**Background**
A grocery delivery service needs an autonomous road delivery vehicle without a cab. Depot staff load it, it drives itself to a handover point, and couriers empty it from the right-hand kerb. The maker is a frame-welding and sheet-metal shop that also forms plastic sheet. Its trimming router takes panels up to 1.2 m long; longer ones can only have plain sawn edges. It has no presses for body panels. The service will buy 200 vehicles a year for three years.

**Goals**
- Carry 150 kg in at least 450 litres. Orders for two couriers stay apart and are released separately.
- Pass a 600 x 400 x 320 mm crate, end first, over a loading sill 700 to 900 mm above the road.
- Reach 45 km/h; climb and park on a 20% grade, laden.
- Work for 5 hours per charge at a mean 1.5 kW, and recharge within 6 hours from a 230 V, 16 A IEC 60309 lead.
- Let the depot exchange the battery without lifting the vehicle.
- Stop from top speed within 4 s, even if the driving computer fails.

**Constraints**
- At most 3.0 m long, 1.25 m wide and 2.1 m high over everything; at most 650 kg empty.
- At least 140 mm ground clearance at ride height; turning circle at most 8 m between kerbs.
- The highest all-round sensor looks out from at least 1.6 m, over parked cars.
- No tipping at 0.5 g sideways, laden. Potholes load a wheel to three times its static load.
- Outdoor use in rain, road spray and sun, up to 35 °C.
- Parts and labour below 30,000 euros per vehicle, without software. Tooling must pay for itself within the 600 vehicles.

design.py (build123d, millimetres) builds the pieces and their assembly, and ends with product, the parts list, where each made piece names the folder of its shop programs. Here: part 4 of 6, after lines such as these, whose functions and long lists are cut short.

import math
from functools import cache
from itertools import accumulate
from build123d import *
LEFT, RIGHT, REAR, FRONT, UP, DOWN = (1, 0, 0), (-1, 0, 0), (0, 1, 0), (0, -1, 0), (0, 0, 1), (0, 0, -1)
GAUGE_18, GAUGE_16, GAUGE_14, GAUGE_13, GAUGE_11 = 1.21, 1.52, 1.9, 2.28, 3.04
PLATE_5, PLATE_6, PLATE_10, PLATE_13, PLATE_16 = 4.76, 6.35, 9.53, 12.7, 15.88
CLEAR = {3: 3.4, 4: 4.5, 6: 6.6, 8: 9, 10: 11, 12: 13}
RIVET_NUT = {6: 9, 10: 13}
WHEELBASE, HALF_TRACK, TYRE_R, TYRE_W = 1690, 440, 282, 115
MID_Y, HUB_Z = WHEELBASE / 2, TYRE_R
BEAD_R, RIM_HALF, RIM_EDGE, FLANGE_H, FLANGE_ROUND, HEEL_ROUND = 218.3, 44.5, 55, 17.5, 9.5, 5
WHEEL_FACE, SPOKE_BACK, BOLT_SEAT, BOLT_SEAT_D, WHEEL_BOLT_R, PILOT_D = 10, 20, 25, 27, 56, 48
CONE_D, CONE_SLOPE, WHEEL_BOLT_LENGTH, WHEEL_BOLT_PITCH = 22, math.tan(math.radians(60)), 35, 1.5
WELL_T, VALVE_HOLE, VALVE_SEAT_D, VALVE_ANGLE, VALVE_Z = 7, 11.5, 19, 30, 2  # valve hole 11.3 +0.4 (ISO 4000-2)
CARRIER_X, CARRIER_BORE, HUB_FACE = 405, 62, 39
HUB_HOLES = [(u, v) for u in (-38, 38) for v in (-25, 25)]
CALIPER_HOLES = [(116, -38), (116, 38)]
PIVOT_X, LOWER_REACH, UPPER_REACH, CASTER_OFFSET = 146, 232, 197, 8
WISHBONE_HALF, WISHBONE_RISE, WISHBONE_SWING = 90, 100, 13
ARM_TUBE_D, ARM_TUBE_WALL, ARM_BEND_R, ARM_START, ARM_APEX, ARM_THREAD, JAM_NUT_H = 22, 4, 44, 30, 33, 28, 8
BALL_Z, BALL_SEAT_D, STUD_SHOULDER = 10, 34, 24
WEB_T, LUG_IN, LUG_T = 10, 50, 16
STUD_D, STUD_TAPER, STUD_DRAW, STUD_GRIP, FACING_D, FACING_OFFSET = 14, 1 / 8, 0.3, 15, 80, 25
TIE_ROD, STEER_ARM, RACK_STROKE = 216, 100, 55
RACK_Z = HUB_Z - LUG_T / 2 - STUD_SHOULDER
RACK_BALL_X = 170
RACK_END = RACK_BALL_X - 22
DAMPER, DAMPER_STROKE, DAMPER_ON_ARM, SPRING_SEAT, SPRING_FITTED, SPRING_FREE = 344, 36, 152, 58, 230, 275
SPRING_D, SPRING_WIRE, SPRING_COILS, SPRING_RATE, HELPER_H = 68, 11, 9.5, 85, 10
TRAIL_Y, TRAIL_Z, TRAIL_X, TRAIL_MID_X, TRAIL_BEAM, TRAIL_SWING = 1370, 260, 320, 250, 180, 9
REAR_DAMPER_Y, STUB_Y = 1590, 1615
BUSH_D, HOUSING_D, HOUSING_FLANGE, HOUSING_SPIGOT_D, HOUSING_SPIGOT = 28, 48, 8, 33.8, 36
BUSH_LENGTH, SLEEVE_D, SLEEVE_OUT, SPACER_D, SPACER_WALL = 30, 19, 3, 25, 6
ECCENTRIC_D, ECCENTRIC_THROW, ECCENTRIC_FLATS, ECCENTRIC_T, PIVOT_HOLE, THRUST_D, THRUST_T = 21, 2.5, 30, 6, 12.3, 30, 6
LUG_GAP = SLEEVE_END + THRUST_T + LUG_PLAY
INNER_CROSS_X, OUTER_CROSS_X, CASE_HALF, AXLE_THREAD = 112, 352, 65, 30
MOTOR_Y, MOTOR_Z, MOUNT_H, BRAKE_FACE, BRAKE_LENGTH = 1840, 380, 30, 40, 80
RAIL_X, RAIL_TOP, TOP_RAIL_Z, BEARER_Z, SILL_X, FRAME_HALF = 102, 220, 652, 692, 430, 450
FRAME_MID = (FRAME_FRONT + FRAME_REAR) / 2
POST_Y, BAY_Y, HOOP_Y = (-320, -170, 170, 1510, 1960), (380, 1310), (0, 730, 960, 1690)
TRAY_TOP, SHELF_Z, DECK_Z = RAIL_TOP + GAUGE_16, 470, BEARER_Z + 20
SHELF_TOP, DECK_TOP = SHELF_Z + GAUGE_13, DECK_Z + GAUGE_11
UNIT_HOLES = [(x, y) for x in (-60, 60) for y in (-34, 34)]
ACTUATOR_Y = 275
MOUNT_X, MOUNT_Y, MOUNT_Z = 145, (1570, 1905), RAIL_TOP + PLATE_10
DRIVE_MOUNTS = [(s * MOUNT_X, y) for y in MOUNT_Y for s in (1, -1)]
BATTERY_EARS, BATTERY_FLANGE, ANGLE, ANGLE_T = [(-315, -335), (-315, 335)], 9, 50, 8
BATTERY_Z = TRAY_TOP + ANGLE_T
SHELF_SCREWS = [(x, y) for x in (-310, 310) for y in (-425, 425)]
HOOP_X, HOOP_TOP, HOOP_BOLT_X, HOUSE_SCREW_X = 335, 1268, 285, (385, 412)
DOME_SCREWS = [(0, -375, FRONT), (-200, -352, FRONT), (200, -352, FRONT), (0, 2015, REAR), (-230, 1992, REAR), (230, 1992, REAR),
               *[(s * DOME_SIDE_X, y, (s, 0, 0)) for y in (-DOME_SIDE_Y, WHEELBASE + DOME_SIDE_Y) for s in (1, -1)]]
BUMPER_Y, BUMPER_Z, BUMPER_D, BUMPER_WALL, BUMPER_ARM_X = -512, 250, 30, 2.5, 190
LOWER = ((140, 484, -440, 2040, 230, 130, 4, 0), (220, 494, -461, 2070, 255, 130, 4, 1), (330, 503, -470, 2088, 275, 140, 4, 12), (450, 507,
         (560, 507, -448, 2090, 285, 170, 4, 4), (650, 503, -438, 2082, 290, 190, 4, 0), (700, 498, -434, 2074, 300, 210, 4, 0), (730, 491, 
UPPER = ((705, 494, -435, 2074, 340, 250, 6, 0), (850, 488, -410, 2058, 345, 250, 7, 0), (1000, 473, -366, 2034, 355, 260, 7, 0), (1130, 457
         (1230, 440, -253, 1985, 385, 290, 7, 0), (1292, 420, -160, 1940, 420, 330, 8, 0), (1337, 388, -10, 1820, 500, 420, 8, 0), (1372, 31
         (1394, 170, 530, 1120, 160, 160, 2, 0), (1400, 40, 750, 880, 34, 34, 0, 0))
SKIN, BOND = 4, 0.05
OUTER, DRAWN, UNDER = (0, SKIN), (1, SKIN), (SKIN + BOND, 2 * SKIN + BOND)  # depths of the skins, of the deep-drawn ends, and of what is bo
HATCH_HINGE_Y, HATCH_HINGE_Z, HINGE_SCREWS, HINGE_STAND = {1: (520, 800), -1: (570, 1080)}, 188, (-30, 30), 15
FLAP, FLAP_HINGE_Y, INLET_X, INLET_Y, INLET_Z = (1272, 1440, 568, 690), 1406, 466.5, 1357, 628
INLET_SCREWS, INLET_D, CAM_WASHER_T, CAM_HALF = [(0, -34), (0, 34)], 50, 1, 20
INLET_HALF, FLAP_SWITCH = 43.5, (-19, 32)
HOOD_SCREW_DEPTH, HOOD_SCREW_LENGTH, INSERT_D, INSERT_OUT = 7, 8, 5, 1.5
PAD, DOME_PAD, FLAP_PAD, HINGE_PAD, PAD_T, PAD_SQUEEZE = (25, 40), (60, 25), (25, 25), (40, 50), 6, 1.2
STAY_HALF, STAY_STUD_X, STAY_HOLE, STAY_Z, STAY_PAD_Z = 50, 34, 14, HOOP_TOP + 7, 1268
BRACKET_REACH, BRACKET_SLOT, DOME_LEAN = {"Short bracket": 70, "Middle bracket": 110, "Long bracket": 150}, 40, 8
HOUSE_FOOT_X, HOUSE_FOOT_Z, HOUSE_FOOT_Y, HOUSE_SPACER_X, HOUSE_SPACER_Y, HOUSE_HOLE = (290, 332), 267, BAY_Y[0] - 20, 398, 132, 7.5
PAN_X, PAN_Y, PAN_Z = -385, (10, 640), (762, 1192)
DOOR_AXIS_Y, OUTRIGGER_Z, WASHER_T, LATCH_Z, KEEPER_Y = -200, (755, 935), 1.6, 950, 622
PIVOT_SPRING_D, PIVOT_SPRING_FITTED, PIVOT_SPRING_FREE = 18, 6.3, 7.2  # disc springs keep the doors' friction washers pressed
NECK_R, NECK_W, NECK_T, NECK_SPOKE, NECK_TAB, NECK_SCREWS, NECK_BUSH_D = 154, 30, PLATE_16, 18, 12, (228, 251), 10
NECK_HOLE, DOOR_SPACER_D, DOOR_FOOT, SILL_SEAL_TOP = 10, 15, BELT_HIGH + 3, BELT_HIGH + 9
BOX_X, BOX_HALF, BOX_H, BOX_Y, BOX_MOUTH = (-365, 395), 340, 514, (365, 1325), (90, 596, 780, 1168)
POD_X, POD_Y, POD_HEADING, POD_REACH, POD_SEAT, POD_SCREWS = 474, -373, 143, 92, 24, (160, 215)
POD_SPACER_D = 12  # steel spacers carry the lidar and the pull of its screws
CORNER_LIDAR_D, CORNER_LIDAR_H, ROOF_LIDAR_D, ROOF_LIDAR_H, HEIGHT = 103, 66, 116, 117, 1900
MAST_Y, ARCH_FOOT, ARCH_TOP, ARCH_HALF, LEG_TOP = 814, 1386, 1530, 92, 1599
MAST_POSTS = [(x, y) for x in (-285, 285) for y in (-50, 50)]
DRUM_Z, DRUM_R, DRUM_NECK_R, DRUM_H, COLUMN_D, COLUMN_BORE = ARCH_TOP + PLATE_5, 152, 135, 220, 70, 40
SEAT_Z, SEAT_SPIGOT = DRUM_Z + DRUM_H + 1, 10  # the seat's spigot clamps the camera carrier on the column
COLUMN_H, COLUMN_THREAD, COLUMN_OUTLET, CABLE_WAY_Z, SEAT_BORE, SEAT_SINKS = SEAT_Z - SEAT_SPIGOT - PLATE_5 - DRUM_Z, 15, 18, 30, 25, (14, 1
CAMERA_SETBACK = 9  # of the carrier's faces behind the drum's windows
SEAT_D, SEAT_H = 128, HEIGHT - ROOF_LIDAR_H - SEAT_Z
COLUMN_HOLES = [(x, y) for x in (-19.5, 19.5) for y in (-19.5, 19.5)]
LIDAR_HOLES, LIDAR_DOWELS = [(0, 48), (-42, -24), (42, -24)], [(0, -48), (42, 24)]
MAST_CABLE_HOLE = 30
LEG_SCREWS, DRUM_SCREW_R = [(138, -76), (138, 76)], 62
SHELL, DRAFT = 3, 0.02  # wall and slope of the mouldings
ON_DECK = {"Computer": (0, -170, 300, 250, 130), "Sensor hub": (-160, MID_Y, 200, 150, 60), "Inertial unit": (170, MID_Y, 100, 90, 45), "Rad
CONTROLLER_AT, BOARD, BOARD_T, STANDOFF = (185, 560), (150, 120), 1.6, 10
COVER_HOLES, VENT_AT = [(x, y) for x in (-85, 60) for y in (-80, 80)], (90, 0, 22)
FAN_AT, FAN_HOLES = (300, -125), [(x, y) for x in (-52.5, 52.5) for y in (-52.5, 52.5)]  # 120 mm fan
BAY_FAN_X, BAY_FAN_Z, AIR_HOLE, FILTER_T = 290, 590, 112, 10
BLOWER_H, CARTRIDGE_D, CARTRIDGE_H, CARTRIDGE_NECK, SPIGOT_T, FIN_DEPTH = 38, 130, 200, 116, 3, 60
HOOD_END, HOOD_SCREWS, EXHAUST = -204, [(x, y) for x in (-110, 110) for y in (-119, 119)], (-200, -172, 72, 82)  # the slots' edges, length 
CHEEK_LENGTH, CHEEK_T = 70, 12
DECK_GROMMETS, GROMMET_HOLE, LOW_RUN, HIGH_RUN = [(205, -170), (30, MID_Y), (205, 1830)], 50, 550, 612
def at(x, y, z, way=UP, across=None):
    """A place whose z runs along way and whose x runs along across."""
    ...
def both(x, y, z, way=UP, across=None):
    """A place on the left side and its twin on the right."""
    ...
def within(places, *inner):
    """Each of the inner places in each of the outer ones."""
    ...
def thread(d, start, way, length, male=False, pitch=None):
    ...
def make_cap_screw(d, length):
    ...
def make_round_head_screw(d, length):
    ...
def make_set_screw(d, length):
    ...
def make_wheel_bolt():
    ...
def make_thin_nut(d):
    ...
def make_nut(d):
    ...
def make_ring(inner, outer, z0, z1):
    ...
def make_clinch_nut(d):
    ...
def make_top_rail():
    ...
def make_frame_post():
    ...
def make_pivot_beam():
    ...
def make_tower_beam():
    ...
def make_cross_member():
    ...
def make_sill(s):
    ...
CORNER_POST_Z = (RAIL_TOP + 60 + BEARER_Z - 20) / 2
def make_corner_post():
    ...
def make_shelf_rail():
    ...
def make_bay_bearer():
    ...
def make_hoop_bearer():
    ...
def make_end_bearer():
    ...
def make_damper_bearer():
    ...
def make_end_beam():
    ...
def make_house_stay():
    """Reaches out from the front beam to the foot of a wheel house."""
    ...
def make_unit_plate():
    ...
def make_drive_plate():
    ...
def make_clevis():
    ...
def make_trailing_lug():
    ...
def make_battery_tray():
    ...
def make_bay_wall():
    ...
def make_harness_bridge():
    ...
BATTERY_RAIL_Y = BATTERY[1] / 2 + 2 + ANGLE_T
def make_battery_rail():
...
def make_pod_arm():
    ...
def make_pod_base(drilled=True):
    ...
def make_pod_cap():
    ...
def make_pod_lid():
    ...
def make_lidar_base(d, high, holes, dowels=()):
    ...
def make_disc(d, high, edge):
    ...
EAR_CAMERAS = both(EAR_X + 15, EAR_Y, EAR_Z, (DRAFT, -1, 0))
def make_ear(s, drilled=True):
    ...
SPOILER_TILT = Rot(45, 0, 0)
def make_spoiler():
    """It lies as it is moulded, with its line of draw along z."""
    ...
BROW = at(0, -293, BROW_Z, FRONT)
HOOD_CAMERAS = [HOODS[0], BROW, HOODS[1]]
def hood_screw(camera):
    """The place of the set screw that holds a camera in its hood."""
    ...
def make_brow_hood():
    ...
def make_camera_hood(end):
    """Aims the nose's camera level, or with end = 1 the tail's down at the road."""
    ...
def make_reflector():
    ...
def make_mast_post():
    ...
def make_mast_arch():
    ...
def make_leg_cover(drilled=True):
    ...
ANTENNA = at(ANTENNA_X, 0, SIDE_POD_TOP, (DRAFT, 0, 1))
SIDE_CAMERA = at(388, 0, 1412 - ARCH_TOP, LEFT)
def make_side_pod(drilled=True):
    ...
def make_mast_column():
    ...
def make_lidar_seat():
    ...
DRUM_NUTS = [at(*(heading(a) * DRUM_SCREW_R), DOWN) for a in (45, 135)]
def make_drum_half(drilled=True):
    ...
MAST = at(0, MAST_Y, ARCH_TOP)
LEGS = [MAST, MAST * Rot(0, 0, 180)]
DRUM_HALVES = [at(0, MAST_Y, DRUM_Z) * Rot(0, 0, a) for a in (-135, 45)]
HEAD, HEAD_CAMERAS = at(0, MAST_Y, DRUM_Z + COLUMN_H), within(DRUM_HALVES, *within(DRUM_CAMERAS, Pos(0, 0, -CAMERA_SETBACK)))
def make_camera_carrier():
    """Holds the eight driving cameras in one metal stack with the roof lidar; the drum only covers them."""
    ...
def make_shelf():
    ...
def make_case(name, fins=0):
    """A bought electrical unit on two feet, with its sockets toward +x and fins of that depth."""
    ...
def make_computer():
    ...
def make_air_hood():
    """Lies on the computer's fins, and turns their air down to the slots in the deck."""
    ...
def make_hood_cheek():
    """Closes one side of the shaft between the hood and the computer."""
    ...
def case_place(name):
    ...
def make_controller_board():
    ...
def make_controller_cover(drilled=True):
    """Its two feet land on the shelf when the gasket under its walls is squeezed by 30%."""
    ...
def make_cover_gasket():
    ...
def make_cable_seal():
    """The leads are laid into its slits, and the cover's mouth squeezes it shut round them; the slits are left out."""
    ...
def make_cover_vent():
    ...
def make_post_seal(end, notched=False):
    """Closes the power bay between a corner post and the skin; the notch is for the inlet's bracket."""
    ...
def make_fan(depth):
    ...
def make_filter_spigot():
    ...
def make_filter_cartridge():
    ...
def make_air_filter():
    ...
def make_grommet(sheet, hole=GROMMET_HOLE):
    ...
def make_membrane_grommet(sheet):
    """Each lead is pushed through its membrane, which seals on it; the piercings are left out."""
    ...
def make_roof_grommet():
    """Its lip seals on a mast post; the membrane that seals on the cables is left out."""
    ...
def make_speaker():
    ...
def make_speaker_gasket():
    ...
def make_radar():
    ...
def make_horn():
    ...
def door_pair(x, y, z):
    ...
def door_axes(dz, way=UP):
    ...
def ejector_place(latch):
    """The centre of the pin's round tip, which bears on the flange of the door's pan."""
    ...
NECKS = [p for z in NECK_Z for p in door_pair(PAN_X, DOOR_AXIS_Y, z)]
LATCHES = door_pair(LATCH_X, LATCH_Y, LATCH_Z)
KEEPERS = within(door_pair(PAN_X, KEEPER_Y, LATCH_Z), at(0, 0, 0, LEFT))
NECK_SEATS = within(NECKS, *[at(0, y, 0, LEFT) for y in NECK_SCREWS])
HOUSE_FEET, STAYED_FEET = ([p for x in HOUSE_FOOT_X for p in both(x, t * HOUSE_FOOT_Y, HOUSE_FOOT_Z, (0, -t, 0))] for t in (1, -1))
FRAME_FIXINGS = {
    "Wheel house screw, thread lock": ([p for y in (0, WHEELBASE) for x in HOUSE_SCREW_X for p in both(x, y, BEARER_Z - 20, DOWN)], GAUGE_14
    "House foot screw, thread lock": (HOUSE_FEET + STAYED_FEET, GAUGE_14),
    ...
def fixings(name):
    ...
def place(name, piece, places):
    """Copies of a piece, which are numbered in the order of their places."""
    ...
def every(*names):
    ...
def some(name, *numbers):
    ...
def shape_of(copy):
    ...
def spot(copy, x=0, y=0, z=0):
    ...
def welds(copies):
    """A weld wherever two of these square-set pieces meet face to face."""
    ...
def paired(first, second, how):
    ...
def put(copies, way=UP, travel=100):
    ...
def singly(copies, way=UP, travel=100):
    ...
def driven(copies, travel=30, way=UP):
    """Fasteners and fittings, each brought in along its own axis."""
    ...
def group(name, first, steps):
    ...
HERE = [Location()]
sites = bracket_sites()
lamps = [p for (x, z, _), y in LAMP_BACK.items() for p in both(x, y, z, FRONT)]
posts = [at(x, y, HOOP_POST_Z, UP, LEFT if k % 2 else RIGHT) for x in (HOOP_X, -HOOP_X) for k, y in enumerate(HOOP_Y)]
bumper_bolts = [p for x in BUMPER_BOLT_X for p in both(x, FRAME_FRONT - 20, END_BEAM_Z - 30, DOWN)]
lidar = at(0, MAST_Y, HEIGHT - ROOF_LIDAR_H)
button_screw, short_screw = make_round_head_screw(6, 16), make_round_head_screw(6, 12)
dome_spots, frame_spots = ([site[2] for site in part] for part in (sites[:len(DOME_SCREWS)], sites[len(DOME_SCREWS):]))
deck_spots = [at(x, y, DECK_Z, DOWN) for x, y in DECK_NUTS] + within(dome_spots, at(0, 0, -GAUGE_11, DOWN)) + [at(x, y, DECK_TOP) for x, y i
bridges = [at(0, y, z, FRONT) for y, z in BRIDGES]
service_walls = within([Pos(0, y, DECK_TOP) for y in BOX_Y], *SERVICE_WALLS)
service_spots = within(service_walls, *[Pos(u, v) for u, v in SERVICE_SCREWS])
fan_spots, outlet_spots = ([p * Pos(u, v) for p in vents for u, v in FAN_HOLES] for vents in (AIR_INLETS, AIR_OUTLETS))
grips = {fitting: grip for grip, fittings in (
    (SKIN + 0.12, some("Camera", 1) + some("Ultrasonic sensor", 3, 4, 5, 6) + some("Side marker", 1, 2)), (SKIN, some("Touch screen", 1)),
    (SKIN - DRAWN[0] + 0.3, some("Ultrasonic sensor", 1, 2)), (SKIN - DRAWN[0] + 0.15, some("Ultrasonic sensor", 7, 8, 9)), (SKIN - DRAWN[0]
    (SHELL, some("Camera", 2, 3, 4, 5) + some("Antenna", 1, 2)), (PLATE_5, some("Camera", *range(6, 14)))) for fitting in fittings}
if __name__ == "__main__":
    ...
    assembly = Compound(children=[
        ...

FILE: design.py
        *place("Top rail", make_top_rail(), both(RAIL_X, FRAME_MID, TOP_RAIL_Z, UP, LEFT)),  # Top rail
        *place("Frame post", make_frame_post(), [p for y in POST_Y for p in both(RAIL_X, y, (RAIL_TOP + TOP_RAIL_Z - 20) / 2, UP, LEFT)]),  # Frame post
        *place("Pivot beam", make_pivot_beam(), both(RAIL_X, 0, HUB_Z + WISHBONE_RISE)),  # Pivot beam
        *place("Tower beam", make_tower_beam(), [at(0, 0, TOP_RAIL_Z - 50)]),  # Tower beam

        *place("Cross member", make_cross_member(), [at(0, y, RAIL_TOP + 30) for y in BAY_Y]),  # Cross member
        *place("Left sill", make_sill(1), [at(SILL_X, MID_Y, RAIL_TOP - 20)]),  # Left sill
        *place("Right sill", make_sill(-1), [at(-SILL_X, MID_Y, RAIL_TOP - 20)]),  # Right sill
        *place("Corner post", make_corner_post(), [at(s * SILL_X, y, CORNER_POST_Z, UP, way) for y, way in zip(BAY_Y, (LEFT, RIGHT)) for s in (1, -1)]),  # Corner post
        *place("Shelf rail", make_shelf_rail(), [at(0, MID_Y + y, SHELF_Z - 20) for x, y in SHELF_SCREWS if x > 0]),  # Shelf rail
        *place("Bay bearer", make_bay_bearer(), [at(0, y, BEARER_Z) for y in BAY_Y]),  # Bay bearer
        *place("Hoop bearer", make_hoop_bearer(), [at(0, y, BEARER_Z) for y in HOOP_Y]),  # Hoop bearer
        *place("End bearer", make_end_bearer(), [at(0, y, BEARER_Z) for y in (POST_Y[0], POST_Y[-1])]),  # End bearer
        *place("Damper bearer", make_damper_bearer(), [at(0, REAR_DAMPER_Y, BEARER_Z)]),  # Damper bearer
        *place("End beam", make_end_beam(), END_BEAMS),  # End beam
        *place("House stay", make_house_stay(), [at(0, 0, HOUSE_FOOT_Z), at(0, 0, HOUSE_FOOT_Z, DOWN, RIGHT)]),  # House stay
        *place("Unit plate", make_unit_plate(), UNIT_PLATES),  # Unit plate
        *place("Drive plate", make_drive_plate(), [at(0, y, RAIL_TOP) for y in MOUNT_Y]),  # Drive plate
        *place("Clevis", make_clevis(), CLEVISES),  # Clevis
        *place("Trailing lug", make_trailing_lug(), [at(s * TRAIL_MID_X + x, TRAIL_Y, TRAIL_Z, LEFT) for x in (LUG_GAP, -LUG_GAP - PLATE_6) for s in (1, -1)]),  # Trailing lug
        *place("Battery tray", make_battery_tray(), [at(0, MID_Y, RAIL_TOP)]),  # Battery tray
        *place("Bay wall", make_bay_wall(), [at(0, y, 0, FRONT) for y in BAY_Y]),  # Bay wall
        *place("Harness bridge", make_harness_bridge(), bridges),  # Harness bridge
        *place("Battery rail", make_battery_rail(), [at(0, MID_Y - s * BATTERY_RAIL_Y, TRAY_TOP, UP, (s, 0, 0)) for s in (1, -1)]),  # Battery rail
        *place("Battery hook", make_battery_hook(), [at(-x, MID_Y + y, BATTERY_Z, FRONT) for x, y in BATTERY_EARS]),  # Battery hook
        *place("Wishbone", make_wishbone(LOWER_REACH), LOWER_ARMS),  # Wishbone
        *place("Upper wishbone", make_wishbone(UPPER_REACH), UPPER_ARMS),  # Upper wishbone
        *place("Lower ball plate", make_lower_ball_plate(), BALL_PLATES[:2]),  # Lower ball plate
        *place("Upper ball plate", make_upper_ball_plate(), BALL_PLATES[2:]),  # Upper ball plate
        *place("Pivot eye", make_pivot_eye(), ARM_PIVOTS),  # Pivot eye
        *place("Jam nut", make_thin_nut(16), within(ARM_PIVOTS, at(0, 0, ARM_START, DOWN))),  # Jam nut
        *place("Ball joint housing", make_ball_joint_housing(), BALLS),  # Ball joint housing
        *place("Ball joint stud", make_ball_stud(), BALLS),  # Ball joint stud
        *place("Knuckle", make_knuckle(), CARRIERS[:1]),  # Knuckle
        *place("Right knuckle", make_right_knuckle(), CARRIERS[1:2]),  # Right knuckle
        *place("Damper body", make_damper_body(), DAMPERS),  # Damper body
        *place("Damper rod", make_damper_rod(), DAMPER_TOPS),  # Damper rod
        *place("Spring", make_spring(), within(DAMPERS, Pos(0, 0, SPRING_SEAT))),  # Spring
        *place("Trailing beam", make_trailing_beam(), both(TRAIL_MID_X, TRAIL_Y, TRAIL_Z)),  # Trailing beam
        *place("Trailing arm", make_trailing_arm(), both(TRAIL_X, (TRAIL_Y + STUB_Y + 50) / 2, TRAIL_Z)),  # Trailing arm
        *place("Arm stub", make_arm_stub(), both((TRAIL_X + 20 + CARRIER_X - PLATE_10) / 2, STUB_Y, TRAIL_Z)),  # Arm stub
        *place("Bush housing", make_bush_housing(), TRAIL_ENDS),  # Bush housing
        *place("Trailing bush", make_trailing_bush(), within(TRAIL_ENDS, Pos(0, 0, HOUSING_FLANGE))),  # Trailing bush
        *place("Bush sleeve", make_ring(12.2, SLEEVE_D, -BUSH_LENGTH - SLEEVE_OUT, SLEEVE_OUT), within(TRAIL_ENDS, Pos(0, 0, HOUSING_FLANGE))),  # Bush sleeve
        *place("Trailing spacer", make_trailing_spacer(), both(TRAIL_MID_X, TRAIL_Y, TRAIL_Z, LEFT)),  # Trailing spacer
        *place("Trailing washer", make_ring(CLEAR[12], THRUST_D, -THRUST_T, 0), within(LUG_FACES, Pos(0, 0, -PLATE_6))),  # Trailing washer
        *place("Eccentric", make_eccentric(), within(LUG_FACES, Pos(-ECCENTRIC_THROW, 0))),  # Eccentric
        *place("Hub carrier", make_hub_carrier(), CARRIERS[2:]),  # Hub carrier
        *place("Hub bearing housing", make_hub_housing(), CARRIERS),  # Hub bearing housing
        *place("Hub flange", make_hub_flange(), HUBS),  # Hub flange
        *place("Brake disc", make_brake_disc(), HUBS),  # Brake disc
        *place("Caliper", make_caliper(), CARRIERS),  # Caliper
        *place("Wheel", make_wheel(), WHEELS),  # Wheel
        *place("Tyre", make_tyre(), WHEELS),  # Tyre
        *place("Tyre valve", make_tyre_valve(), within(WHEELS, VALVE)),  # Tyre valve
        *place("Valve nut", make_valve_nut(), within(WHEELS, VALVE * at(0, 0, -WELL_T, DOWN))),  # Valve nut
        *place("Centre cap", make_centre_cap(), within(WHEELS, Pos(0, 0, RIM_EDGE - 1))),  # Centre cap
        *place("Steering gear", make_steering_gear(), [at(0, -STEER_ARM, RACK_Z)]),  # Steering gear
        *place("Steering rack", make_steering_rack(), [at(0, -STEER_ARM, RACK_Z)]),  # Steering rack
        *place("Tie rod socket", make_tie_rod_socket(), both(RACK_BALL_X, -STEER_ARM, RACK_Z, LEFT)),  # Tie rod socket
        *place("Tie rod", make_tie_rod(), TIE_ENDS),  # Tie rod
        *place("Tie rod stud", make_ball_stud(), TIE_ENDS),  # Tie rod stud
        *place("Drive unit", make_drive_unit(), [at(0, WHEELBASE, HUB_Z)]),  # Drive unit
        *place("Motor brake", make_motor_brake(), [at(BRAKE_FACE, MOTOR_Y - 35, MOTOR_Z + 15, LEFT)]),  # Motor brake
        *place("Drive output", make_drive_output(), within(HUBS[2:], Pos(0, 0, -CARRIER_X))),  # Drive output
        *place("Drive mount", make_drive_mount(), [at(x, y, MOUNT_Z) for x, y in DRIVE_MOUNTS]),  # Drive mount
        *place("Inner yoke", make_inner_yoke(), INNER_CROSSES),  # Inner yoke
        *place("Shaft cross", make_shaft_cross(), INNER_CROSSES + OUTER_CROSSES),  # Shaft cross
        *place("Shaft tube", make_shaft_tube(), within(INNER_CROSSES, at(0, 0, 0, DOWN, REAR))),  # Shaft tube
        *place("Shaft slider", make_shaft_slider(), within(OUTER_CROSSES, at(0, 0, 0, UP, REAR))),  # Shaft slider
        *place("Outer yoke", make_outer_yoke(), within(OUTER_CROSSES, at(0, 0, 0, DOWN))),  # Outer yoke
        *place("Brake actuator", make_brake_actuator(), [at(0, ACTUATOR_Y, RAIL_TOP)]),  # Brake actuator
        *place("Battery", make_battery(), [at(0, MID_Y, BATTERY_Z)]),  # Battery
        *place("Pivot bolt", make_cap_screw(10, 65), clevis_faces(1)),  # Pivot bolt
        *place("Pivot nut", make_nut(10), clevis_faces(-1)),  # Pivot nut
        *place("Stud nut", make_flange_nut(), within(BALLS + TIE_ENDS, Pos(0, 0, STUD_SHOULDER + STUD_GRIP))),  # Stud nut
        *place("Trailing bolt", make_cap_screw(12, 260), within(LUG_FACES[:2], Pos(0, 0, ECCENTRIC_T))),  # Trailing bolt
        *place("Trailing nut", make_nut(12), within(LUG_FACES[2:], Pos(0, 0, ECCENTRIC_T))),  # Trailing nut
        *place("Carrier screw, thread lock", make_cap_screw(10, 25), within(CARRIERS[:2], *[at(u, v, -WEB_T, DOWN) for u, v in HUB_HOLES + CALIPER_HOLES])
               + within(CARRIERS[2:], *[at(u, v, -PLATE_10, DOWN) for u, v in HUB_HOLES + CALIPER_HOLES])),  # Carrier screw, thread lock
        *place("Drive screw, thread lock", make_cap_screw(10, 25), [at(x, y, MOUNT_Z + MOUNT_H + 12) for x, y in DRIVE_MOUNTS]),  # Drive screw, thread lock
        *place("Unit screw, thread lock", make_cap_screw(8, 20), within(UNIT_PLATES, *[Pos(x, y, 10) for x, y in UNIT_HOLES])),  # Unit screw, thread lock
        *place("Battery screw, thread lock", make_cap_screw(8, 20), [at(x, MID_Y + y, BATTERY_Z + BATTERY_FLANGE) for x, y in BATTERY_EARS]),  # Battery screw, thread lock
        *place("Axle nut", make_nut(16), within(HUBS[2:], Pos(0, 0, HUB_FACE))),  # Axle nut
        *place("Wheel bolt", make_wheel_bolt(), within(WHEELS, *[Pos(x, y, BOLT_SEAT) for x, y in WHEEL_BOLTS])),  # Wheel bolt
        *place("Front fascia", make_front_fascia(), HERE),  # Front fascia
        *place("Lamp panel", make_lamp_panel(), HERE),  # Lamp panel
        *place("Front valance", make_front_valance(), HERE),  # Front valance
        *place("Rear fascia", make_rear_fascia(), HERE),  # Rear fascia
        *place("Rear valance", make_rear_valance(), HERE),  # Rear valance
        *place("Left front quarter", make_quarter(1, 0), HERE),  # Left front quarter
        *place("Left rear quarter", make_quarter(1, 1), HERE),  # Left rear quarter
        *place("Right front quarter", make_quarter(-1, 0), HERE),  # Right front quarter
        *place("Right rear quarter", make_quarter(-1, 1), HERE),  # Right rear quarter
        *place("Left hatch", make_hatch(1), HERE),  # Left hatch
        *place("Right hatch", make_hatch(-1), HERE),  # Right hatch
        *place("Left hatch pan", make_hatch_pan(1), HERE),  # Left hatch pan
        *place("Right hatch pan", make_hatch_pan(-1), HERE),  # Right hatch pan
        *place("Left hatch seal", make_hatch_seal(1), HERE),  # Left hatch seal
        *place("Right hatch seal", make_hatch_seal(-1), HERE),  # Right hatch seal
        *place("Front post seal", make_post_seal(0), both(0, BAY_Y[0] + 4, 0, UP, LEFT)),  # Front post seal
        *place("Rear post seal", make_post_seal(1), [at(0, BAY_Y[1] - 4, 0, UP, RIGHT)]),  # Rear post seal
        *place("Inlet post seal", make_post_seal(1, notched=True), [at(0, BAY_Y[1] - 4, 0)]),  # Inlet post seal
        *place("Left skirt", make_skirt(1), HERE),  # Left skirt
        *place("Right skirt", make_skirt(-1), HERE),  # Right skirt
        *place("Left skirt tape", make_skirt_tape(1), HERE),  # Left skirt tape
        *place("Right skirt tape", make_skirt_tape(-1), HERE),  # Right skirt tape
        *place("Fixed skirt", make_fixed_skirt(), HERE),  # Fixed skirt
        *place("Charging flap", make_charging_flap(), HERE),  # Charging flap
        *place("Front wheel house", make_front_wheel_house(), both(0, 0, HUB_Z, UP, LEFT)),  # Front wheel house
        *place("Rear wheel house", make_rear_wheel_house(), both(0, WHEELBASE, HUB_Z, UP, LEFT)),  # Rear wheel house
        *place("House spacer", make_ring(CLEAR[6], 20, -40, 0), [at(x, y, DECK_Z) for x, y in HOUSE_NUTS]),  # House spacer
        *place("Left lamp bezel", make_lamp_bezel(1), HERE),  # Left lamp bezel
        *place("Right lamp bezel", make_lamp_bezel(-1), HERE),  # Right lamp bezel
        *place("Headlamp", make_lamp(92, 36, AIM_SCREWS), lamps[:2]),  # Headlamp
        *place("Signal lamp", make_lamp(82, 32, LAMP_SCREWS), lamps[2:]),  # Signal lamp
        *place("Lamp screw, thread lock", make_cap_screw(4, 10), within(lamps[2:], *[at(u, v, -SHELL, DOWN) for u, v in LAMP_SCREWS])),  # Lamp screw, thread lock
        *place("Aiming spring", make_aiming_spring(), within(lamps[:2], *[Pos(u, v, -AIM_GAP) for u, v in AIM_SCREWS])),  # Aiming spring
        *place("Aiming screw, thread lock", make_cap_screw(4, 20), within(lamps[:2], *[at(u, v, -AIM_GAP - SHELL, DOWN) for u, v in AIM_SCREWS])),  # Aiming screw, thread lock
        *place("Badge", make_badge(), HERE),  # Badge
        *place("Ultrasonic sensor", make_sonar(), FRONT_SONARS + FLANK_SONARS + REAR_SONARS),  # Ultrasonic sensor
        *place("Side marker", make_marker(), MARKERS),  # Side marker
        *place("Tail lamp", make_tail_lamp(), TAIL_LAMPS),  # Tail lamp
        *place("Camera", make_camera(), [CHIN_CAMERA, *EAR_CAMERAS, *within(LEGS, SIDE_CAMERA), *HEAD_CAMERAS]),  # Camera
        *place("Hood camera", make_camera(), HOOD_CAMERAS),  # Hood camera
        *place("Stop button", make_stop_button(), [STOP_BUTTON]),  # Stop button
        *place("Stop button nut", make_nut(22), [STOP_BUTTON * at(0, 0, DRAWN[0] - SKIN - BOND, DOWN)]),  # Stop button nut
        *place("Nose", make_dome(0), HERE),  # Nose
        *place("Tail", make_dome(1), HERE),  # Tail
        *place("Roof", make_roof(), HERE),  # Roof
        *place("Front seam strip", make_seam_strip(0), HERE),  # Front seam strip
        *place("Rear seam strip", make_seam_strip(1), HERE),  # Rear seam strip
        *place("Left gutter", make_left_gutter(), HERE),  # Left gutter
        *place("Right gutter", make_right_gutter(), HERE),  # Right gutter
        *place("Left flank", make_left_flank(), HERE),  # Left flank
        *place("Belt seal", make_belt_seal(), HERE),  # Belt seal
        *place("Left nose seal", make_side_seal(1, 0), HERE),  # Left nose seal
        *place("Right nose seal", make_side_seal(-1, 0), HERE),  # Right nose seal
        *place("Left tail seal", make_side_seal(1, 1), HERE),  # Left tail seal
        *place("Right tail seal", make_side_seal(-1, 1), HERE),  # Right tail seal
        *place("Front roof seal", make_roof_seal(0), HERE),  # Front roof seal
        *place("Rear roof seal", make_roof_seal(1), HERE),  # Rear roof seal
        *place("Front pillar seal", make_pillar_seal(0), HERE),  # Front pillar seal
        *place("Rear pillar seal", make_pillar_seal(1), HERE),  # Rear pillar seal
        *place("Sill seal", make_sill_seal(), HERE),  # Sill seal
        *place("Pillar", make_pillar(), HERE),  # Pillar
        *place("Touch screen", make_screen(), [SCREEN]),  # Touch screen
        *place("Speaker", make_speaker(), [SPEAKER]),  # Speaker
        *place("Speaker gasket", make_speaker_gasket(), [SPEAKER]),  # Speaker gasket
        *place("Front door", make_door(0), HERE),  # Front door
        *place("Rear door", make_door(1), HERE),  # Rear door
        *place("Front door pan", make_door_pan(0), HERE),  # Front door pan
        *place("Rear door pan", make_door_pan(1), HERE),  # Rear door pan
        *place("Door frame", make_door_frame(), [at(PAN_X - BOND - SKIN - PLATE_10, 0, 0, LEFT), at(PAN_X - BOND - SKIN, WHEELBASE, 0, RIGHT)]),  # Door frame
        *place("Door seal", make_door_seal(), [at(PAN_X, aft(sum(BOX_MOUTH[:2]) / 2, end), 0) for end in (0, 1)]),  # Door seal
        *place("Gooseneck", make_gooseneck(), NECKS),  # Gooseneck
        *place("Door pivot bush", make_ring(8.06, NECK_BUSH_D + 0.04, -7.5, 7.5), NECKS),  # Door pivot bush
        *place("Door pivot bolt", make_cap_screw(8, 70), door_axes(15 + NECK_T + 2 * WASHER_T)),  # Door pivot bolt
        *place("Friction washer", make_ring(8.4, 16, 0, WASHER_T), door_axes(15) + door_axes(15 + WASHER_T + NECK_T)),  # Friction washer
        *place("Door pivot spring", make_ring(8.2, PIVOT_SPRING_D, 0, PIVOT_SPRING_FITTED), door_axes(-15, DOWN)),  # Door pivot spring
        *place("Door pivot nut", make_nut(8), door_axes(-15 - PIVOT_SPRING_FITTED, DOWN)),  # Door pivot nut
        *place("Door stop screw, thread lock", make_cap_screw(6, 16), [at(*(p * Pos(DOOR_STOP)).position - Vector(0, 0, NECK_T / 2), DOWN) for p in NECKS]),  # Door stop screw, thread lock
        *place("Keeper", make_keeper(), KEEPERS),  # Keeper
        *place("Door spacer", make_ring(8.4, DOOR_SPACER_D, -SKIN - BOND, 0), NECK_SEATS),  # Door spacer
        *place("Door washer", make_ring(8.4, 16, 0, WASHER_T), within(NECK_SEATS, Pos(0, 0, NECK_TAB))),  # Door washer
        *place("Door screw, thread lock", make_round_head_screw(8, 30), within(NECK_SEATS, Pos(0, 0, NECK_TAB + WASHER_T))),  # Door screw, thread lock
        *place("Keeper screw, thread lock", button_screw, within(KEEPERS, *[Pos(0, v, GAUGE_11) for v in (-14, 14)])),  # Keeper screw, thread lock
        *place("Latch", make_latch(), LATCHES),  # Latch
        *place("Latch bolt", make_latch_bolt(), LATCHES),  # Latch bolt
        *place("Latch ejector", make_ejector(), [ejector_place(latch) for latch in LATCHES]),  # Latch ejector
        *place("Release pull", make_release_pull(), [at(x, y, DECK_Z) for x, y in RELEASES]),  # Release pull
        *place("Release nut", make_thin_nut(10), [at(x, y, DECK_TOP) for x, y in RELEASES]),  # Release nut
        *place("Front cargo box", make_cargo_box(0), [at(0, BOX_Y[0], DECK_TOP)]),  # Front cargo box
        *place("Rear cargo box", make_cargo_box(1), [at(0, BOX_Y[1], DECK_TOP)]),  # Rear cargo box
        *place("Service cover", make_service_cover(), service_walls),  # Service cover
        *place("Service screw, thread lock", short_screw, within(service_spots, Pos(0, 0, GAUGE_16))),  # Service screw, thread lock
        *place("Deck", make_deck(), [at(0, 0, DECK_Z)]),  # Deck
        *place("Hoop sole", make_hoop_sole(), [at(0, y, DECK_TOP) for y in HOOP_Y]),  # Hoop sole
        *place("Hoop post", make_hoop_post(), posts[:4]),  # Hoop post
        *place("Hinge post", make_hinge_post(), posts[4::3]),  # Hinge post
        *place("Latch post", make_hoop_post(latch=True), posts[5:7]),  # Latch post
        *place("Cant rail", make_cant_rail(), both(HOOP_X, MID_Y, HOOP_TOP - 15)),  # Cant rail
        *place("Roof bow", make_roof_bow(), [at(0, y, HOOP_TOP - 15) for y in HOOP_Y]),  # Roof bow
        *place("Ridge rail", make_ridge_rail(), [at(0, MID_Y, HOOP_TOP + 15)]),  # Ridge rail
        *place("Outrigger", make_outrigger(), within([p for z in OUTRIGGER_Z for p in door_pair(PAN_X, DOOR_AXIS_Y, z)], Rot(0, 0, -OUTRIGGER_TURN))),  # Outrigger
        *place("Mast plate", make_mast_plate(), both(MAST_POSTS[-1][0], MAST_Y, HOOP_TOP)),  # Mast plate
        *place("Dome bracket", make_dome_bracket(), [site[3] for site in sites if site[0] == "Dome bracket"]),  # Dome bracket
        *place("Long bracket", make_bracket(BRACKET_REACH["Long bracket"]), [site[3] for site in sites if site[0] == "Long bracket"]),  # Long bracket
        *place("Middle bracket", make_bracket(BRACKET_REACH["Middle bracket"]), [site[3] for site in sites if site[0] == "Middle bracket"]),  # Middle bracket
        *place("Short bracket", make_bracket(BRACKET_REACH["Short bracket"]), [site[3] for site in sites if site[0] == "Short bracket"]),  # Short bracket
        *place("Long eaves bracket", make_eaves_bracket("Long eaves bracket"), [site[3] for site in sites if site[0] == "Long eaves bracket"]),  # Long eaves bracket
        *place("Short eaves bracket", make_eaves_bracket("Short eaves bracket"), [site[3] for site in sites if site[0] == "Short eaves bracket"]),  # Short eaves bracket
        *place("Nose stay", make_stay(0), STAYS[:1]),  # Nose stay
        *place("Tail stay", make_stay(1), STAYS[1:]),  # Tail stay
        *place("Stay stud", make_stay_stud(), STAY_STUDS),  # Stay stud
        *place("Stay grommet", make_stay_grommet(), within(STAY_STUDS, Pos(0, 0, STAY_Z - HOOP_TOP))),  # Stay grommet
        *place("Dome pad", make_pad(*DOME_PAD), [stay_pad(0), stay_pad(1)] + [site[4] for site in sites[:len(DOME_SCREWS)]]),  # Dome pad
        *place("Bonding pad", make_pad(*PAD), [site[4] for site in sites[len(DOME_SCREWS):]]),  # Bonding pad
        *place("Flap pad", make_pad(*FLAP_PAD), [FLAP_HINGE * at(9, 0, 15, LEFT)]),  # Flap pad
        *place("Hinge base", make_hinge_base(), HINGES),  # Hinge base
        *place("Hinge leaf", make_hinge_leaf(*HINGE_PAD), LEAVES),  # Hinge leaf
        *place("Hinge pad", make_pad(*HINGE_PAD), within(LEAVES, at(9, 0, HINGE_PAD[1] / 2, LEFT))),  # Hinge pad
        *place("Flap hinge base", make_hinge_base(), [FLAP_HINGE]),  # Flap hinge base
        *place("Flap hinge leaf", make_hinge_leaf(28, 30), [FLAP_HINGE]),  # Flap hinge leaf
        *place("Lock body", make_lock_body(), LOCKS),  # Lock body
        *place("Lock plug", make_lock_plug(), LOCKS),  # Lock plug
        *place("Lock nut", make_nut(22), within(LOCKS, at(0, 0, -SKIN - BOND, DOWN))),  # Lock nut
        *place("Lock cam", make_lock_cam(), LOCKS),  # Lock cam
        *place("Cam buffer", make_cam_buffer(), LOCKS),  # Cam buffer
        *place("Cam screw, thread lock", make_cap_screw(4, 8), within(LOCKS, at(0, 0, -25.5 - CAM_WASHER_T, DOWN))),  # Cam screw, thread lock
        *place("Cam washer", make_ring(4.3, 12, 0, CAM_WASHER_T), within(LOCKS, at(0, 0, -25.5, DOWN))),  # Cam washer
        *place("Inlet bracket", make_inlet_bracket(), [at(INLET_X, INLET_Y, INLET_Z)]),  # Inlet bracket
        *place("Charging inlet", make_charging_inlet(), [INLET]),  # Charging inlet
        *place("Flap switch", make_flap_switch(), [INLET * Pos(FLAP_SWITCH)]),  # Flap switch
        *place("Flap switch nut", make_thin_nut(8), [INLET * at(*FLAP_SWITCH, -GAUGE_11, DOWN)]),  # Flap switch nut
        *place("Flap magnet", make_disc(6, 3, 0.2), [on_skin(LOWER, (0, INLET_Y + FLAP_SWITCH[0], INLET_Z + FLAP_SWITCH[1]), LEFT, UNDER[0]) * at(0, 0, 0, DOWN)]),  # Flap magnet
        *place("Inlet screw, thread lock", make_cap_screw(4, 10), [INLET * Pos(u, v, 4) for u, v in INLET_SCREWS]),  # Inlet screw, thread lock
        *place("Earth stud", make_earth_stud(), [EARTH_STUD]),  # Earth stud
        *place("Earth lug", make_earth_lug(), [EARTH_STUD * Pos(0, 0, GAUGE_11)]),  # Earth lug
        *place("Earth nut", make_nut(6), [EARTH_STUD * Pos(0, 0, GAUGE_11 + 1)]),  # Earth nut
        *place("Bumper bar", make_bumper_bar(), [at(0, BUMPER_Y, BUMPER_Z)]),  # Bumper bar
        *place("Bumper arm", make_bumper_arm(), [at(0, BUMPER_Y, BUMPER_Z), at(0, BUMPER_Y, BUMPER_Z, DOWN, RIGHT)]),  # Bumper arm
        *place("Contact strip", make_contact_strip(), [at(0, BUMPER_Y, BUMPER_Z)]),  # Contact strip
        *place("Pod arm", make_pod_arm(), POD_ARMS),  # Pod arm
        *place("Pod base", make_pod_base(), PODS),  # Pod base
        *place("Pod spacer", make_ring(6.4, POD_SPACER_D, 0, POD_SEAT), within(PODS, *[Pos(x, y) for x, y in CORNER_LIDAR_HOLES])),  # Pod spacer
        *place("Corner lidar", make_lidar_base(CORNER_LIDAR_D, 10, CORNER_LIDAR_HOLES), within(PODS, Pos(0, 0, POD_SEAT))),  # Corner lidar

        *place("Corner lidar window", make_disc(CORNER_LIDAR_D - 1, CORNER_LIDAR_H - 16, 0.5), within(PODS, Pos(0, 0, POD_SEAT + 10))),  # Corner lidar window
        *place("Corner lidar cap", make_disc(CORNER_LIDAR_D, 6, 2), within(PODS, Pos(0, 0, POD_SEAT + CORNER_LIDAR_H - 6))),  # Corner lidar cap
        *place("Pod cap", make_pod_cap(), within(PODS, Pos(0, 0, POD_SEAT + CORNER_LIDAR_H))),  # Pod cap
        *place("Pod lid", make_pod_lid(), within(PODS, Pos(0, 0, POD_SEAT + CORNER_LIDAR_H + 11))),  # Pod lid
        *place("Left ear", make_ear(1), HERE),  # Left ear
        *place("Right ear", make_ear(-1), HERE),  # Right ear
        *place("Spoiler", make_spoiler(), [SPOILER_TILT.inverse()]),  # Spoiler
        *place("Brow hood", make_brow_hood(), HERE),  # Brow hood
        *place("Nose camera hood", make_camera_hood(0), HERE),  # Nose camera hood
        *place("Tail camera hood", make_camera_hood(1), HERE),  # Tail camera hood
        *place("Brow reflector", make_reflector(), [BROW * Pos(0, -30)]),  # Brow reflector
        *place("Mast post", make_mast_post(), [at(x, MAST_Y + y, HOOP_TOP + PLATE_10) for x, y in MAST_POSTS]),  # Mast post
        *place("Mast arch", make_mast_arch(), [MAST]),  # Mast arch
        *place("Mast leg cover", make_leg_cover(), LEGS),  # Mast leg cover
        *place("Side pod", make_side_pod(), LEGS),  # Side pod
        *place("Antenna", make_antenna(), within(LEGS, ANTENNA)),  # Antenna
        *place("Panel nut", make_panel_nut(), [shape_of(fitting).location * at(0, 0, -grip, DOWN) for fitting, grip in grips.items()]),  # Panel nut
        *place("Hood set screw, thread lock", make_set_screw(4, HOOD_SCREW_LENGTH), [hood_screw(camera) for camera in HOOD_CAMERAS]),  # Hood set screw, thread lock
        *place("Hood insert", make_ring(4, INSERT_D, -HOOD_SCREW_LENGTH, 0), [hood_screw(camera) * Pos(0, 0, INSERT_OUT) for camera in HOOD_CAMERAS]),  # Hood insert
        *place("Mast column", make_mast_column(), [at(0, MAST_Y, DRUM_Z)]),  # Mast column
        *place("Camera carrier", make_camera_carrier(), [HEAD]),  # Camera carrier
        *place("Lens seal", make_ring(33, 49, 0, CAMERA_SETBACK - 1), HEAD_CAMERAS),  # Lens seal
        *place("Drum half", make_drum_half(), DRUM_HALVES),  # Drum half
        *place("Lidar seat", make_lidar_seat(), [at(0, MAST_Y, SEAT_Z)]),  # Lidar seat
        *place("Roof lidar", make_lidar_base(ROOF_LIDAR_D, 28, LIDAR_HOLES, LIDAR_DOWELS), [lidar]),  # Roof lidar
        *place("Roof lidar window", make_disc(ROOF_LIDAR_D - 1, 58, 0.5), [lidar * Pos(0, 0, 28)]),  # Roof lidar window
        *place("Roof lidar cap", make_disc(ROOF_LIDAR_D, ROOF_LIDAR_H - 86, 9), [lidar * Pos(0, 0, 86)]),  # Roof lidar cap
        *place("Lidar dowel", make_disc(4, 10, 0.4), [lidar * Pos(x, y, -6) for x, y in LIDAR_DOWELS]),  # Lidar dowel
        *place("Shelf", make_shelf(), [at(0, MID_Y, SHELF_Z)]),  # Shelf
        *place("Traction inverter", make_case("Traction inverter", fins=18), case_place("Traction inverter")),  # Traction inverter
        *place("Contactor box", make_case("Contactor box"), case_place("Contactor box")),  # Contactor box
        *place("Converter", make_case("Converter", fins=18), case_place("Converter")),  # Converter
        *place("Charger", make_case("Charger", fins=18), case_place("Charger")),  # Charger
        *place("Backup battery", make_case("Backup battery"), case_place("Backup battery")),  # Backup battery
        *place("Fuse box", make_case("Fuse box"), case_place("Fuse box")),  # Fuse box
        *place("Sonar controller", make_case("Sonar controller"), case_place("Sonar controller")),  # Sonar controller
        *place("Safety relay", make_case("Safety relay"), case_place("Safety relay")),  # Safety relay
        *place("Computer", make_computer(), case_place("Computer")),  # Computer
        *place("Sensor hub", make_case("Sensor hub", fins=18), case_place("Sensor hub")),  # Sensor hub
        *place("Inertial unit", make_case("Inertial unit"), case_place("Inertial unit")),  # Inertial unit
        *place("Radio router", make_case("Radio router"), case_place("Radio router")),  # Radio router
        *place("Controller board", make_controller_board(), [at(*CONTROLLER_AT, SHELF_Z + STANDOFF)]),  # Controller board
        *place("Controller cover", make_controller_cover(), [at(*CONTROLLER_AT, SHELF_TOP)]),  # Controller cover
        *place("Cover gasket", make_cover_gasket(), [at(*CONTROLLER_AT, SHELF_TOP)]),  # Cover gasket
        *place("Cable seal", make_cable_seal(), [at(*CONTROLLER_AT, SHELF_TOP)]),  # Cable seal
        *place("Cover vent", make_cover_vent(), [at(*CONTROLLER_AT, SHELF_TOP) * at(*VENT_AT, LEFT) * Pos(0, 0, -0.38)]),  # Cover vent
        *place("Fan", make_fan(25), within(AIR_INLETS, Pos(0, 0, FILTER_T))),  # Fan
        *place("Air filter", make_air_filter(), AIR_INLETS + AIR_OUTLETS),  # Air filter
        *place("Blower", make_fan(BLOWER_H), [BLOWER]),  # Blower
        *place("Filter spigot", make_filter_spigot(), [BLOWER * Pos(0, 0, BLOWER_H)]),  # Filter spigot
        *place("Filter cartridge", make_filter_cartridge(), [BLOWER * Pos(0, 0, BLOWER_H + SPIGOT_T)]),  # Filter cartridge
        *place("Air hood", make_air_hood(), case_place("Computer")),  # Air hood
        *place("Hood cheek", make_hood_cheek(), within(case_place("Computer"), *[Pos(0, s * (ON_DECK["Computer"][3] + CHEEK_T) / 2) for s in (1, -1)])),  # Hood cheek
        *place("Radar", make_radar(), within(END_BEAMS, at(0, -20, 0, FRONT))),  # Radar
        *place("Horn", make_horn(), [END_BEAMS[0] * Pos(0, 0, 30)]),  # Horn
        *place("Grommet", make_membrane_grommet(GAUGE_11), [at(x, y, DECK_Z) for x, y in DECK_GROMMETS]),  # Grommet
        *place("Arch grommet", make_grommet(PLATE_5, MAST_CABLE_HOLE), both(MAST_POSTS[-1][0], MAST_Y, ARCH_FOOT)),  # Arch grommet
        *place("Plate grommet", make_grommet(PLATE_10, MAST_CABLE_HOLE), both(MAST_POSTS[-1][0], MAST_Y, HOOP_TOP)),  # Plate grommet
        *place("Roof grommet", make_roof_grommet(), [on_skin(UPPER, (x, y, HOOP_TOP), UP, SKIN / 2) for x, y in ROOF_HOLES]),  # Roof grommet
        *place("Wall grommet", make_membrane_grommet(GAUGE_18), [at(0, y, z, FRONT) for y in BAY_Y for z in (LOW_RUN, HIGH_RUN)] + bridges),  # Wall grommet
        *place("Rivet nut M6", make_ring(6, RIVET_NUT[6], -12, 0), frame_spots + [p for places, _ in FRAME_FIXINGS.values() for p in places if p not in STAYED_FEET]
               + STAY_STUDS + service_spots + within(DRUM_HALVES, *DRUM_NUTS)),  # Rivet nut M6
        *place("Rivet nut M10", make_ring(10, RIVET_NUT[10], -18, 0), [at(x, y, DECK_Z) for x, y in HOOP_BOLTS] + bumper_bolts),  # Rivet nut M10
        *place("Clinch nut M6", make_clinch_nut(6), deck_spots + [at(x, y, SHELF_Z, DOWN) for x, y in SHELF_CASE_NUTS + COVER_NUTS]
               + [EARTH_STUD * Pos(0, v, GAUGE_11) for v in HINGE_SCREWS]),  # Clinch nut M6
        *place("Clinch nut M4", make_clinch_nut(4), [at(x, y, DECK_Z, DOWN) for x, y in FAN_NUTS] + within(fan_spots + outlet_spots, at(0, 0, -GAUGE_18, DOWN))
               + [INLET * at(u, v, -GAUGE_11, DOWN) for u, v in INLET_SCREWS]),  # Clinch nut M4
        *place("Standoff", make_ring(3, 4.2, 0, STANDOFF), [at(x, y, SHELF_Z) for x, y in BOARD_POSTS]),  # Standoff
        *place("Board screw, thread lock", make_round_head_screw(3, 6), [at(x, y, SHELF_Z + STANDOFF + BOARD_T) for x, y in BOARD_POSTS]),  # Board screw, thread lock
        *place("Fan screw, thread lock", make_cap_screw(4, 45), within(fan_spots, Pos(0, 0, FILTER_T + 25))),  # Fan screw, thread lock
        *place("Filter screw, thread lock", make_cap_screw(4, 16), within(outlet_spots, Pos(0, 0, FILTER_T))),  # Filter screw, thread lock
        *place("Blower screw, thread lock", make_cap_screw(4, 50), [BLOWER * Pos(u, v, BLOWER_H + SPIGOT_T) for u, v in FAN_HOLES]),  # Blower screw, thread lock
        *place("Hood screw, thread lock", make_cap_screw(4, 10), within(case_place("Computer"), *[Pos(x, y, ON_DECK["Computer"][4] + GAUGE_16) for x, y in HOOD_SCREWS])),  # Hood screw, thread lock
        *place("Bracket screw, thread lock", button_screw, within(frame_spots, Pos(0, 0, GAUGE_11))),  # Bracket screw, thread lock
        *place("Dome screw, thread lock", short_screw, within(dome_spots, Pos(0, 0, GAUGE_11))),  # Dome screw, thread lock
        *place("Wheel house screw, thread lock", button_screw, fixings("Wheel house screw, thread lock")),  # Wheel house screw, thread lock
        *place("House foot screw, thread lock", button_screw, fixings("House foot screw, thread lock")),  # House foot screw, thread lock
        *place("House spacer screw, thread lock", make_round_head_screw(6, 50), [at(x, y, BEARER_Z - 20 - GAUGE_14, DOWN) for x, y in HOUSE_NUTS]),  # House spacer screw, thread lock
        *place("Shelf screw, thread lock", button_screw, fixings("Shelf screw, thread lock")),  # Shelf screw, thread lock
        *place("Deck screw, thread lock", button_screw, fixings("Deck screw, thread lock")[2:] + [at(x, y, POD_Z) for x, y in DECK_SCREWS[:2] + POD_NUTS]),  # Deck screw, thread lock
        *place("Hinge screw, thread lock", button_screw, fixings("Hinge screw, thread lock") + [FLAP_HINGE * at(4 - HINGE_STAND, y, 12, LEFT) for y in HINGE_SCREWS]),  # Hinge screw, thread lock
        *place("Latch screw, thread lock", button_screw, fixings("Latch screw, thread lock")),  # Latch screw, thread lock
        *place("Beam screw, thread lock", button_screw, fixings("Beam screw, thread lock")),  # Beam screw, thread lock
        *place("Case screw, thread lock", short_screw, [at(x, y, DECK_TOP + 4) for x, y in DECK_CASE_NUTS] + [at(x, y, SHELF_TOP + 4) for x, y in SHELF_CASE_NUTS + COVER_NUTS]),  # Case screw, thread lock
        *place("Cargo box washer", make_ring(6.6, 30, 0, WASHER_T), [at(x, y, DECK_TOP + SKIN) for x, y in BOX_NUTS]),  # Cargo box washer
        *place("Cargo box screw, thread lock", button_screw, [at(x, y, DECK_TOP + SKIN + WASHER_T) for x, y in BOX_NUTS]),  # Cargo box screw, thread lock
        *place("Frame screw, thread lock", make_cap_screw(10, 25), [at(x, y, HOOP_FOOT) for x, y in HOOP_BOLTS] + within(bumper_bolts, Pos(0, 0, PLATE_10))),  # Frame screw, thread lock
        *place("Mast screw, thread lock", make_cap_screw(8, 20), [at(x, MAST_Y + y, z, way) for z, way in ((ARCH_FOOT + PLATE_5, UP), (HOOP_TOP, DOWN)) for x, y in MAST_POSTS]),  # Mast screw, thread lock
        *place("Column screw, thread lock", make_cap_screw(6, 16), [MAST * at(x, y, 0, DOWN) for x, y in COLUMN_HOLES]),  # Column screw, thread lock
        *place("Head screw, thread lock", make_cap_screw(6, 40), [lidar * Pos(x, y, -SEAT_SINKS[0]) for x, y in COLUMN_HOLES]),  # Head screw, thread lock
        *place("Seat screw, thread lock", make_cap_screw(6, 25), [lidar * at(x, y, SEAT_SINKS[1] - SEAT_H, DOWN) for x, y in LIDAR_HOLES]),  # Seat screw, thread lock
        *place("Pod screw, thread lock", make_cap_screw(6, 35), within(PODS, *[at(x, y, -PLATE_5, DOWN) for x, y in CORNER_LIDAR_HOLES])),  # Pod screw, thread lock
        *place("Drum screw, thread lock", button_screw, within(DRUM_HALVES, *within(DRUM_NUTS, Pos(0, 0, PLATE_5)))),  # Drum screw, thread lock
        *place("Cover screw, thread lock", make_cap_screw(4, 8), within(LEGS, *[Pos(x, y, PLATE_5 + SHELL) for x, y in LEG_SCREWS])),  # Cover screw, thread lock
    ])

    pieces = {}

    def made(material, finish, *names, **more):
        pieces.update({n: {"folder": n.lower().replace(" ", "_"), "material": material, "finish": finish, **more} for n in names})

    def bought(what, *names, **more):
        pieces.update({n: {"bought": what, **more} for n in names})

    def unit(what, finish, material, grams, **more):
        pieces.update({n: {"bought": what, "finish": finish, "material": material, "grams": g, **more} for n, g in grams.items()})

    # ------------------------------------------------------------ rolling chassis
    BLACK, YELLOW, GREY = "#101114 paint", "#ffd100 paint", "#3a3c40 paint"
    FRAME_TUBES = ("Lower rail", "Top rail", "Frame post", "Pivot beam", "Tower beam", "Cross member", "Left sill", "Right sill", "Corner post", "Shelf rail",
                   "Bay bearer", "Hoop bearer", "End bearer", "Damper bearer", "End beam")
    FRAME_PLATES = ("Unit plate", "Drive plate", "Trailing lug", "Battery tray", "Battery rail", "Battery hook")
    made("structural steel S355", BLACK, *FRAME_TUBES, *FRAME_PLATES, "Bay wall", "Harness bridge", "House stay", "Wishbone", "Upper wishbone", "Lower ball plate", "Upper ball plate", "Trailing beam", "Trailing arm", "Arm stub",
         "Bush housing", "Hub carrier", "Clevis")
    made("structural steel S355", "zinc steel", "Trailing spacer", "Eccentric")
    made("cast steel", BLACK, "Knuckle", "Right knuckle")
    made("cast iron", "zinc steel", "Brake disc")
    unit("tubeless alloy wheel 3.5J x 17 H2, 3 x 112, rated 300 kg: low-pressure cast A356-T6, rim turned all over, leak-tested", GREY, "aluminium A356", {"Wheel": 7300})
    made("ASA", "#3a3c40 plastic", "Centre cap")
    unit("rod eye M16 with bonded rubber bush and sleeve, bore 10", "zinc steel", "steel", {"Pivot eye": 190}, threads=[thread(16, (0, 0, 17), UP, ARM_START + 5, True)])
    # Knurls, and the rubber boots of ball joints, rack and half-shafts, are left out
    unit("suspension ball joint, knurled press-in 34, 1:8 taper stud M12 with hexagon socket, booted", "zinc steel", "steel", {"Ball joint housing": 120, "Ball joint stud": 85})
    unit(f"coil-over damper, stroke 72, with bump stop and spring {SPRING_RATE} N/mm with helper coils, free length {SPRING_FREE}", "zinc steel", "steel", {"Damper body": 1100, "Damper rod": 550, "Spring": 1600})
    unit("sealed double-row hub bearing unit with wheel speed encoder", "steel", "steel", {"Hub bearing housing": 900, "Hub flange": 1500})
    unit("hydraulic brake caliper 300 N m", "#e0a000 paint", "aluminium", {"Caliper": 1400}, threads=[thread(10, (u, v, 0), UP, 20) for u, v in CALIPER_HOLES])
    unit("bonded rubber bush 12 x 28 x 30/36, with steel shell and sleeve", "zinc steel", "steel", {"Trailing bush": 40, "Bush sleeve": 47})
    unit("tubeless radial tyre 115/55 R17", "black rubber", "rubber", {"Tyre": 5000})
    unit("clamp-in tyre valve for an 11.3 hole, with seal and cap", "blackened steel", "brass", {"Tyre valve": 20}, threads=[thread(10, (0, 0, -4), DOWN, 16, True)])
    unit("tyre valve nut M10", "blackened steel", "brass", {"Valve nut": 4}, threads=[thread(10, (0, 0, 0), UP, 10)])
    unit("electric steering rack: brushless motor 12 V 400 W, worm gearbox 18:1, driver, absolute encoder", "aluminium", "aluminium", {"Steering gear": 7000, "Steering rack": 850})
    unit("tie rod with two ball joints, 1:8 taper stud M12 with hexagon socket", "zinc steel", "steel", {"Tie rod socket": 130, "Tie rod": 330, "Tie rod stud": 85})
    unit("drive axle: permanent-magnet motor 72 V 4 kW, 4500 rpm in field weakening, with resolver, gearbox 10:1, differential and dual-circuit spring-applied brake 2 x 45 N m (two release coils 12 V 20 W)", "aluminium", "aluminium",
         {"Drive unit": 36000, "Motor brake": 7500, "Drive output": 400})
    # The rim of each mount's steel cup is rolled over the rubber and its core, so that the rubber is squeezed whichever way it is loaded
    unit("captive anti-vibration mount 52 x 30, M10, 1.5 kN each way", "zinc steel", "steel", {"Drive mount": 210}, threads=[thread(10, (0, 0, 0), DOWN, 10, True), thread(10, (0, 0, MOUNT_H), DOWN, 16)])
    unit("half-shaft for 500 N m, tempered steel, with two universal joints and sliding spline", "blackened steel", "steel", {"Inner yoke": 330, "Shaft cross": 100, "Shaft tube": 800, "Shaft slider": 530, "Outer yoke": 400})
    unit("electro-hydraulic brake actuator 12 V 250 W, two circuits with pressure sensors and anti-lock valves, wired stop input", "aluminium", "aluminium", {"Brake actuator": 5000})
    unit("LiFePO4 battery 73.6 V 128 Ah with BMS protection, thermistors and fuse, IP67, on rollers", "#8c9096 paint", "aluminium", {"Battery": 88000})
    for name in ("Ball joint stud", "Tie rod stud"):
        pieces[name]["threads"] = [thread(12, (0, 0, STUD_SHOULDER + STUD_GRIP - 2), UP, 19, True)]
    pieces["Hub bearing housing"]["threads"] = [thread(10, (u, v, 0), UP, 14) for u, v in HUB_HOLES]
    pieces["Hub flange"]["threads"] = [thread(12, (x, y, HUB_FACE), DOWN, 11.9, pitch=WHEEL_BOLT_PITCH) for x, y in WHEEL_BOLTS]
    pieces["Steering rack"]["threads"] = [thread(14, (s * RACK_END, 0, 0), (-s, 0, 0), 20) for s in (1, -1)]
    pieces["Tie rod socket"]["threads"] = [thread(14, (0, 0, RACK_END - RACK_BALL_X), DOWN, 16, True)]
    pieces["Outer yoke"]["threads"] = [thread(16, (0, 0, -86), DOWN, AXLE_THREAD, True)]
    # "thread lock" is a nylon patch on the screw (DIN 267-28), which does not attack the plastics.
    bought("ISO4762 M10x65", "Pivot bolt")
    bought("ISO4035 M16", "Jam nut")  # half turns of the eyes set camber and caster
    bought("ISO7040 M10", "Pivot nut")
    bought("ISO7040 M12", "Trailing nut")
    unit("all-metal flange lock nut M12, class 10 (ISO 7044)", "zinc steel", "steel", {"Stud nut": 22}, threads=[thread(12, (0, 0, 0), UP, 14.5)])  # tightened to 60 N m
    bought("ISO4762 M12x260", "Trailing bolt")
    unit("heavy washer 13 x 30 x 6 (DIN 7349)", "zinc steel", "steel", {"Trailing washer": 27})
    bought("ISO4762 M10x25", "Carrier screw, thread lock", "Drive screw, thread lock")
    bought("ISO4762 M8x20", "Unit screw, thread lock", "Battery screw, thread lock")
    bought("ISO7040 M16", "Axle nut")
    unit("wheel bolt M12 x 1.5 x 26, class 10.9, 60 degree seat", "blackened steel", "steel", {"Wheel bolt": 65},
         threads=[thread(12, (0, 0, -WHEEL_BOLT_LENGTH), UP, 24, True, WHEEL_BOLT_PITCH)])  # tightened to 100 N m

    bodies, joints, loops, springs = {"frame": every("Lower rail")}, [], [], []

    def joint(name, kind, on, copies, where, way, **more):
        bodies[name] = copies
        joints.append({"name": name, "type": kind, "on": on, "moves": name, "at": list(where), "axis": list(way), **more})

    def of(k, *names):
        return [f"{name}-{k}" for name in names]

    def carrier_screws(k):
        """The four screws of hub k, then the two of its caliper."""
        return some("Carrier screw, thread lock", *range(k + 10 * (k > 2), 25, 2))[:6]

    def screwed_in(eyes, jam_nuts, way):
        return [step for end, nut in zip(eyes, jam_nuts) for step in group(f"{end} with nut", [end], driven([nut], 40, DOWN)) + put([f"@{end} with nut"], way)]

    def wheel_set(k):
        return of(k, "Hub flange", "Brake disc", "Wheel", "Tyre", "Tyre valve", "Valve nut", "Centre cap") + some("Wheel bolt", k, k + 4, k + 8)

    joins = welds(every(*FRAME_TUBES, *FRAME_PLATES) + every("Clevis")[4:]) + paired(every("Bay wall") * 2, every("Cross member", "Bay bearer"), "weld")
    ball_plates = every("Lower ball plate", "Upper ball plate")
    joins += paired(ball_plates, every("Wishbone", "Upper wishbone"), "weld") + paired(every("Ball joint housing"), ball_plates, "press") + paired(some("Clevis", 1, 2), ball_plates[:2], "weld")
    joins += paired(every("Trailing bush"), every("Bush housing"), "press") + paired(every("Centre cap"), every("Wheel"), "snap")
    joins += paired(every("Tyre"), every("Wheel"), "press")  # the beads are tight on their seats, and the air holds them against the flanges
    joins += paired(every("Harness bridge") * 2, some("Frame post", 3, 7, 7, 9, 4, 8, 8, 10), "weld") + paired(every("House stay"), some("End beam", 1, 1), "weld")
    joint("steering", "slide", "frame", every("Steering rack", "Tie rod socket"), spot("Steering rack-1"), LEFT, range=[-RACK_STROKE, RACK_STROKE])

    frame_order = [{"put": every("Lower rail")}, *singly(every("Cross member", "Unit plate", "Drive plate")), *put(every("Left sill", "Right sill"), DOWN),
                   *put(every("Battery tray")), *put(every("Battery rail")), *put(every("Battery hook", "Frame post", "Corner post")), *put(every("Pivot beam", "Shelf rail"), UP, 400),
                   *put(every("Bay wall", "Harness bridge"), UP, 400), *put(every("Top rail")), *put(every("Tower beam"), LEFT, 700), *put(every("Bay bearer", "Hoop bearer", "End bearer", "Damper bearer")),
                   *driven(every("End beam"), 100, FRONT), *put(every("House stay"), FRONT), *put(every("Trailing lug"), REAR), *driven(every("Clevis")[4:], 60)]
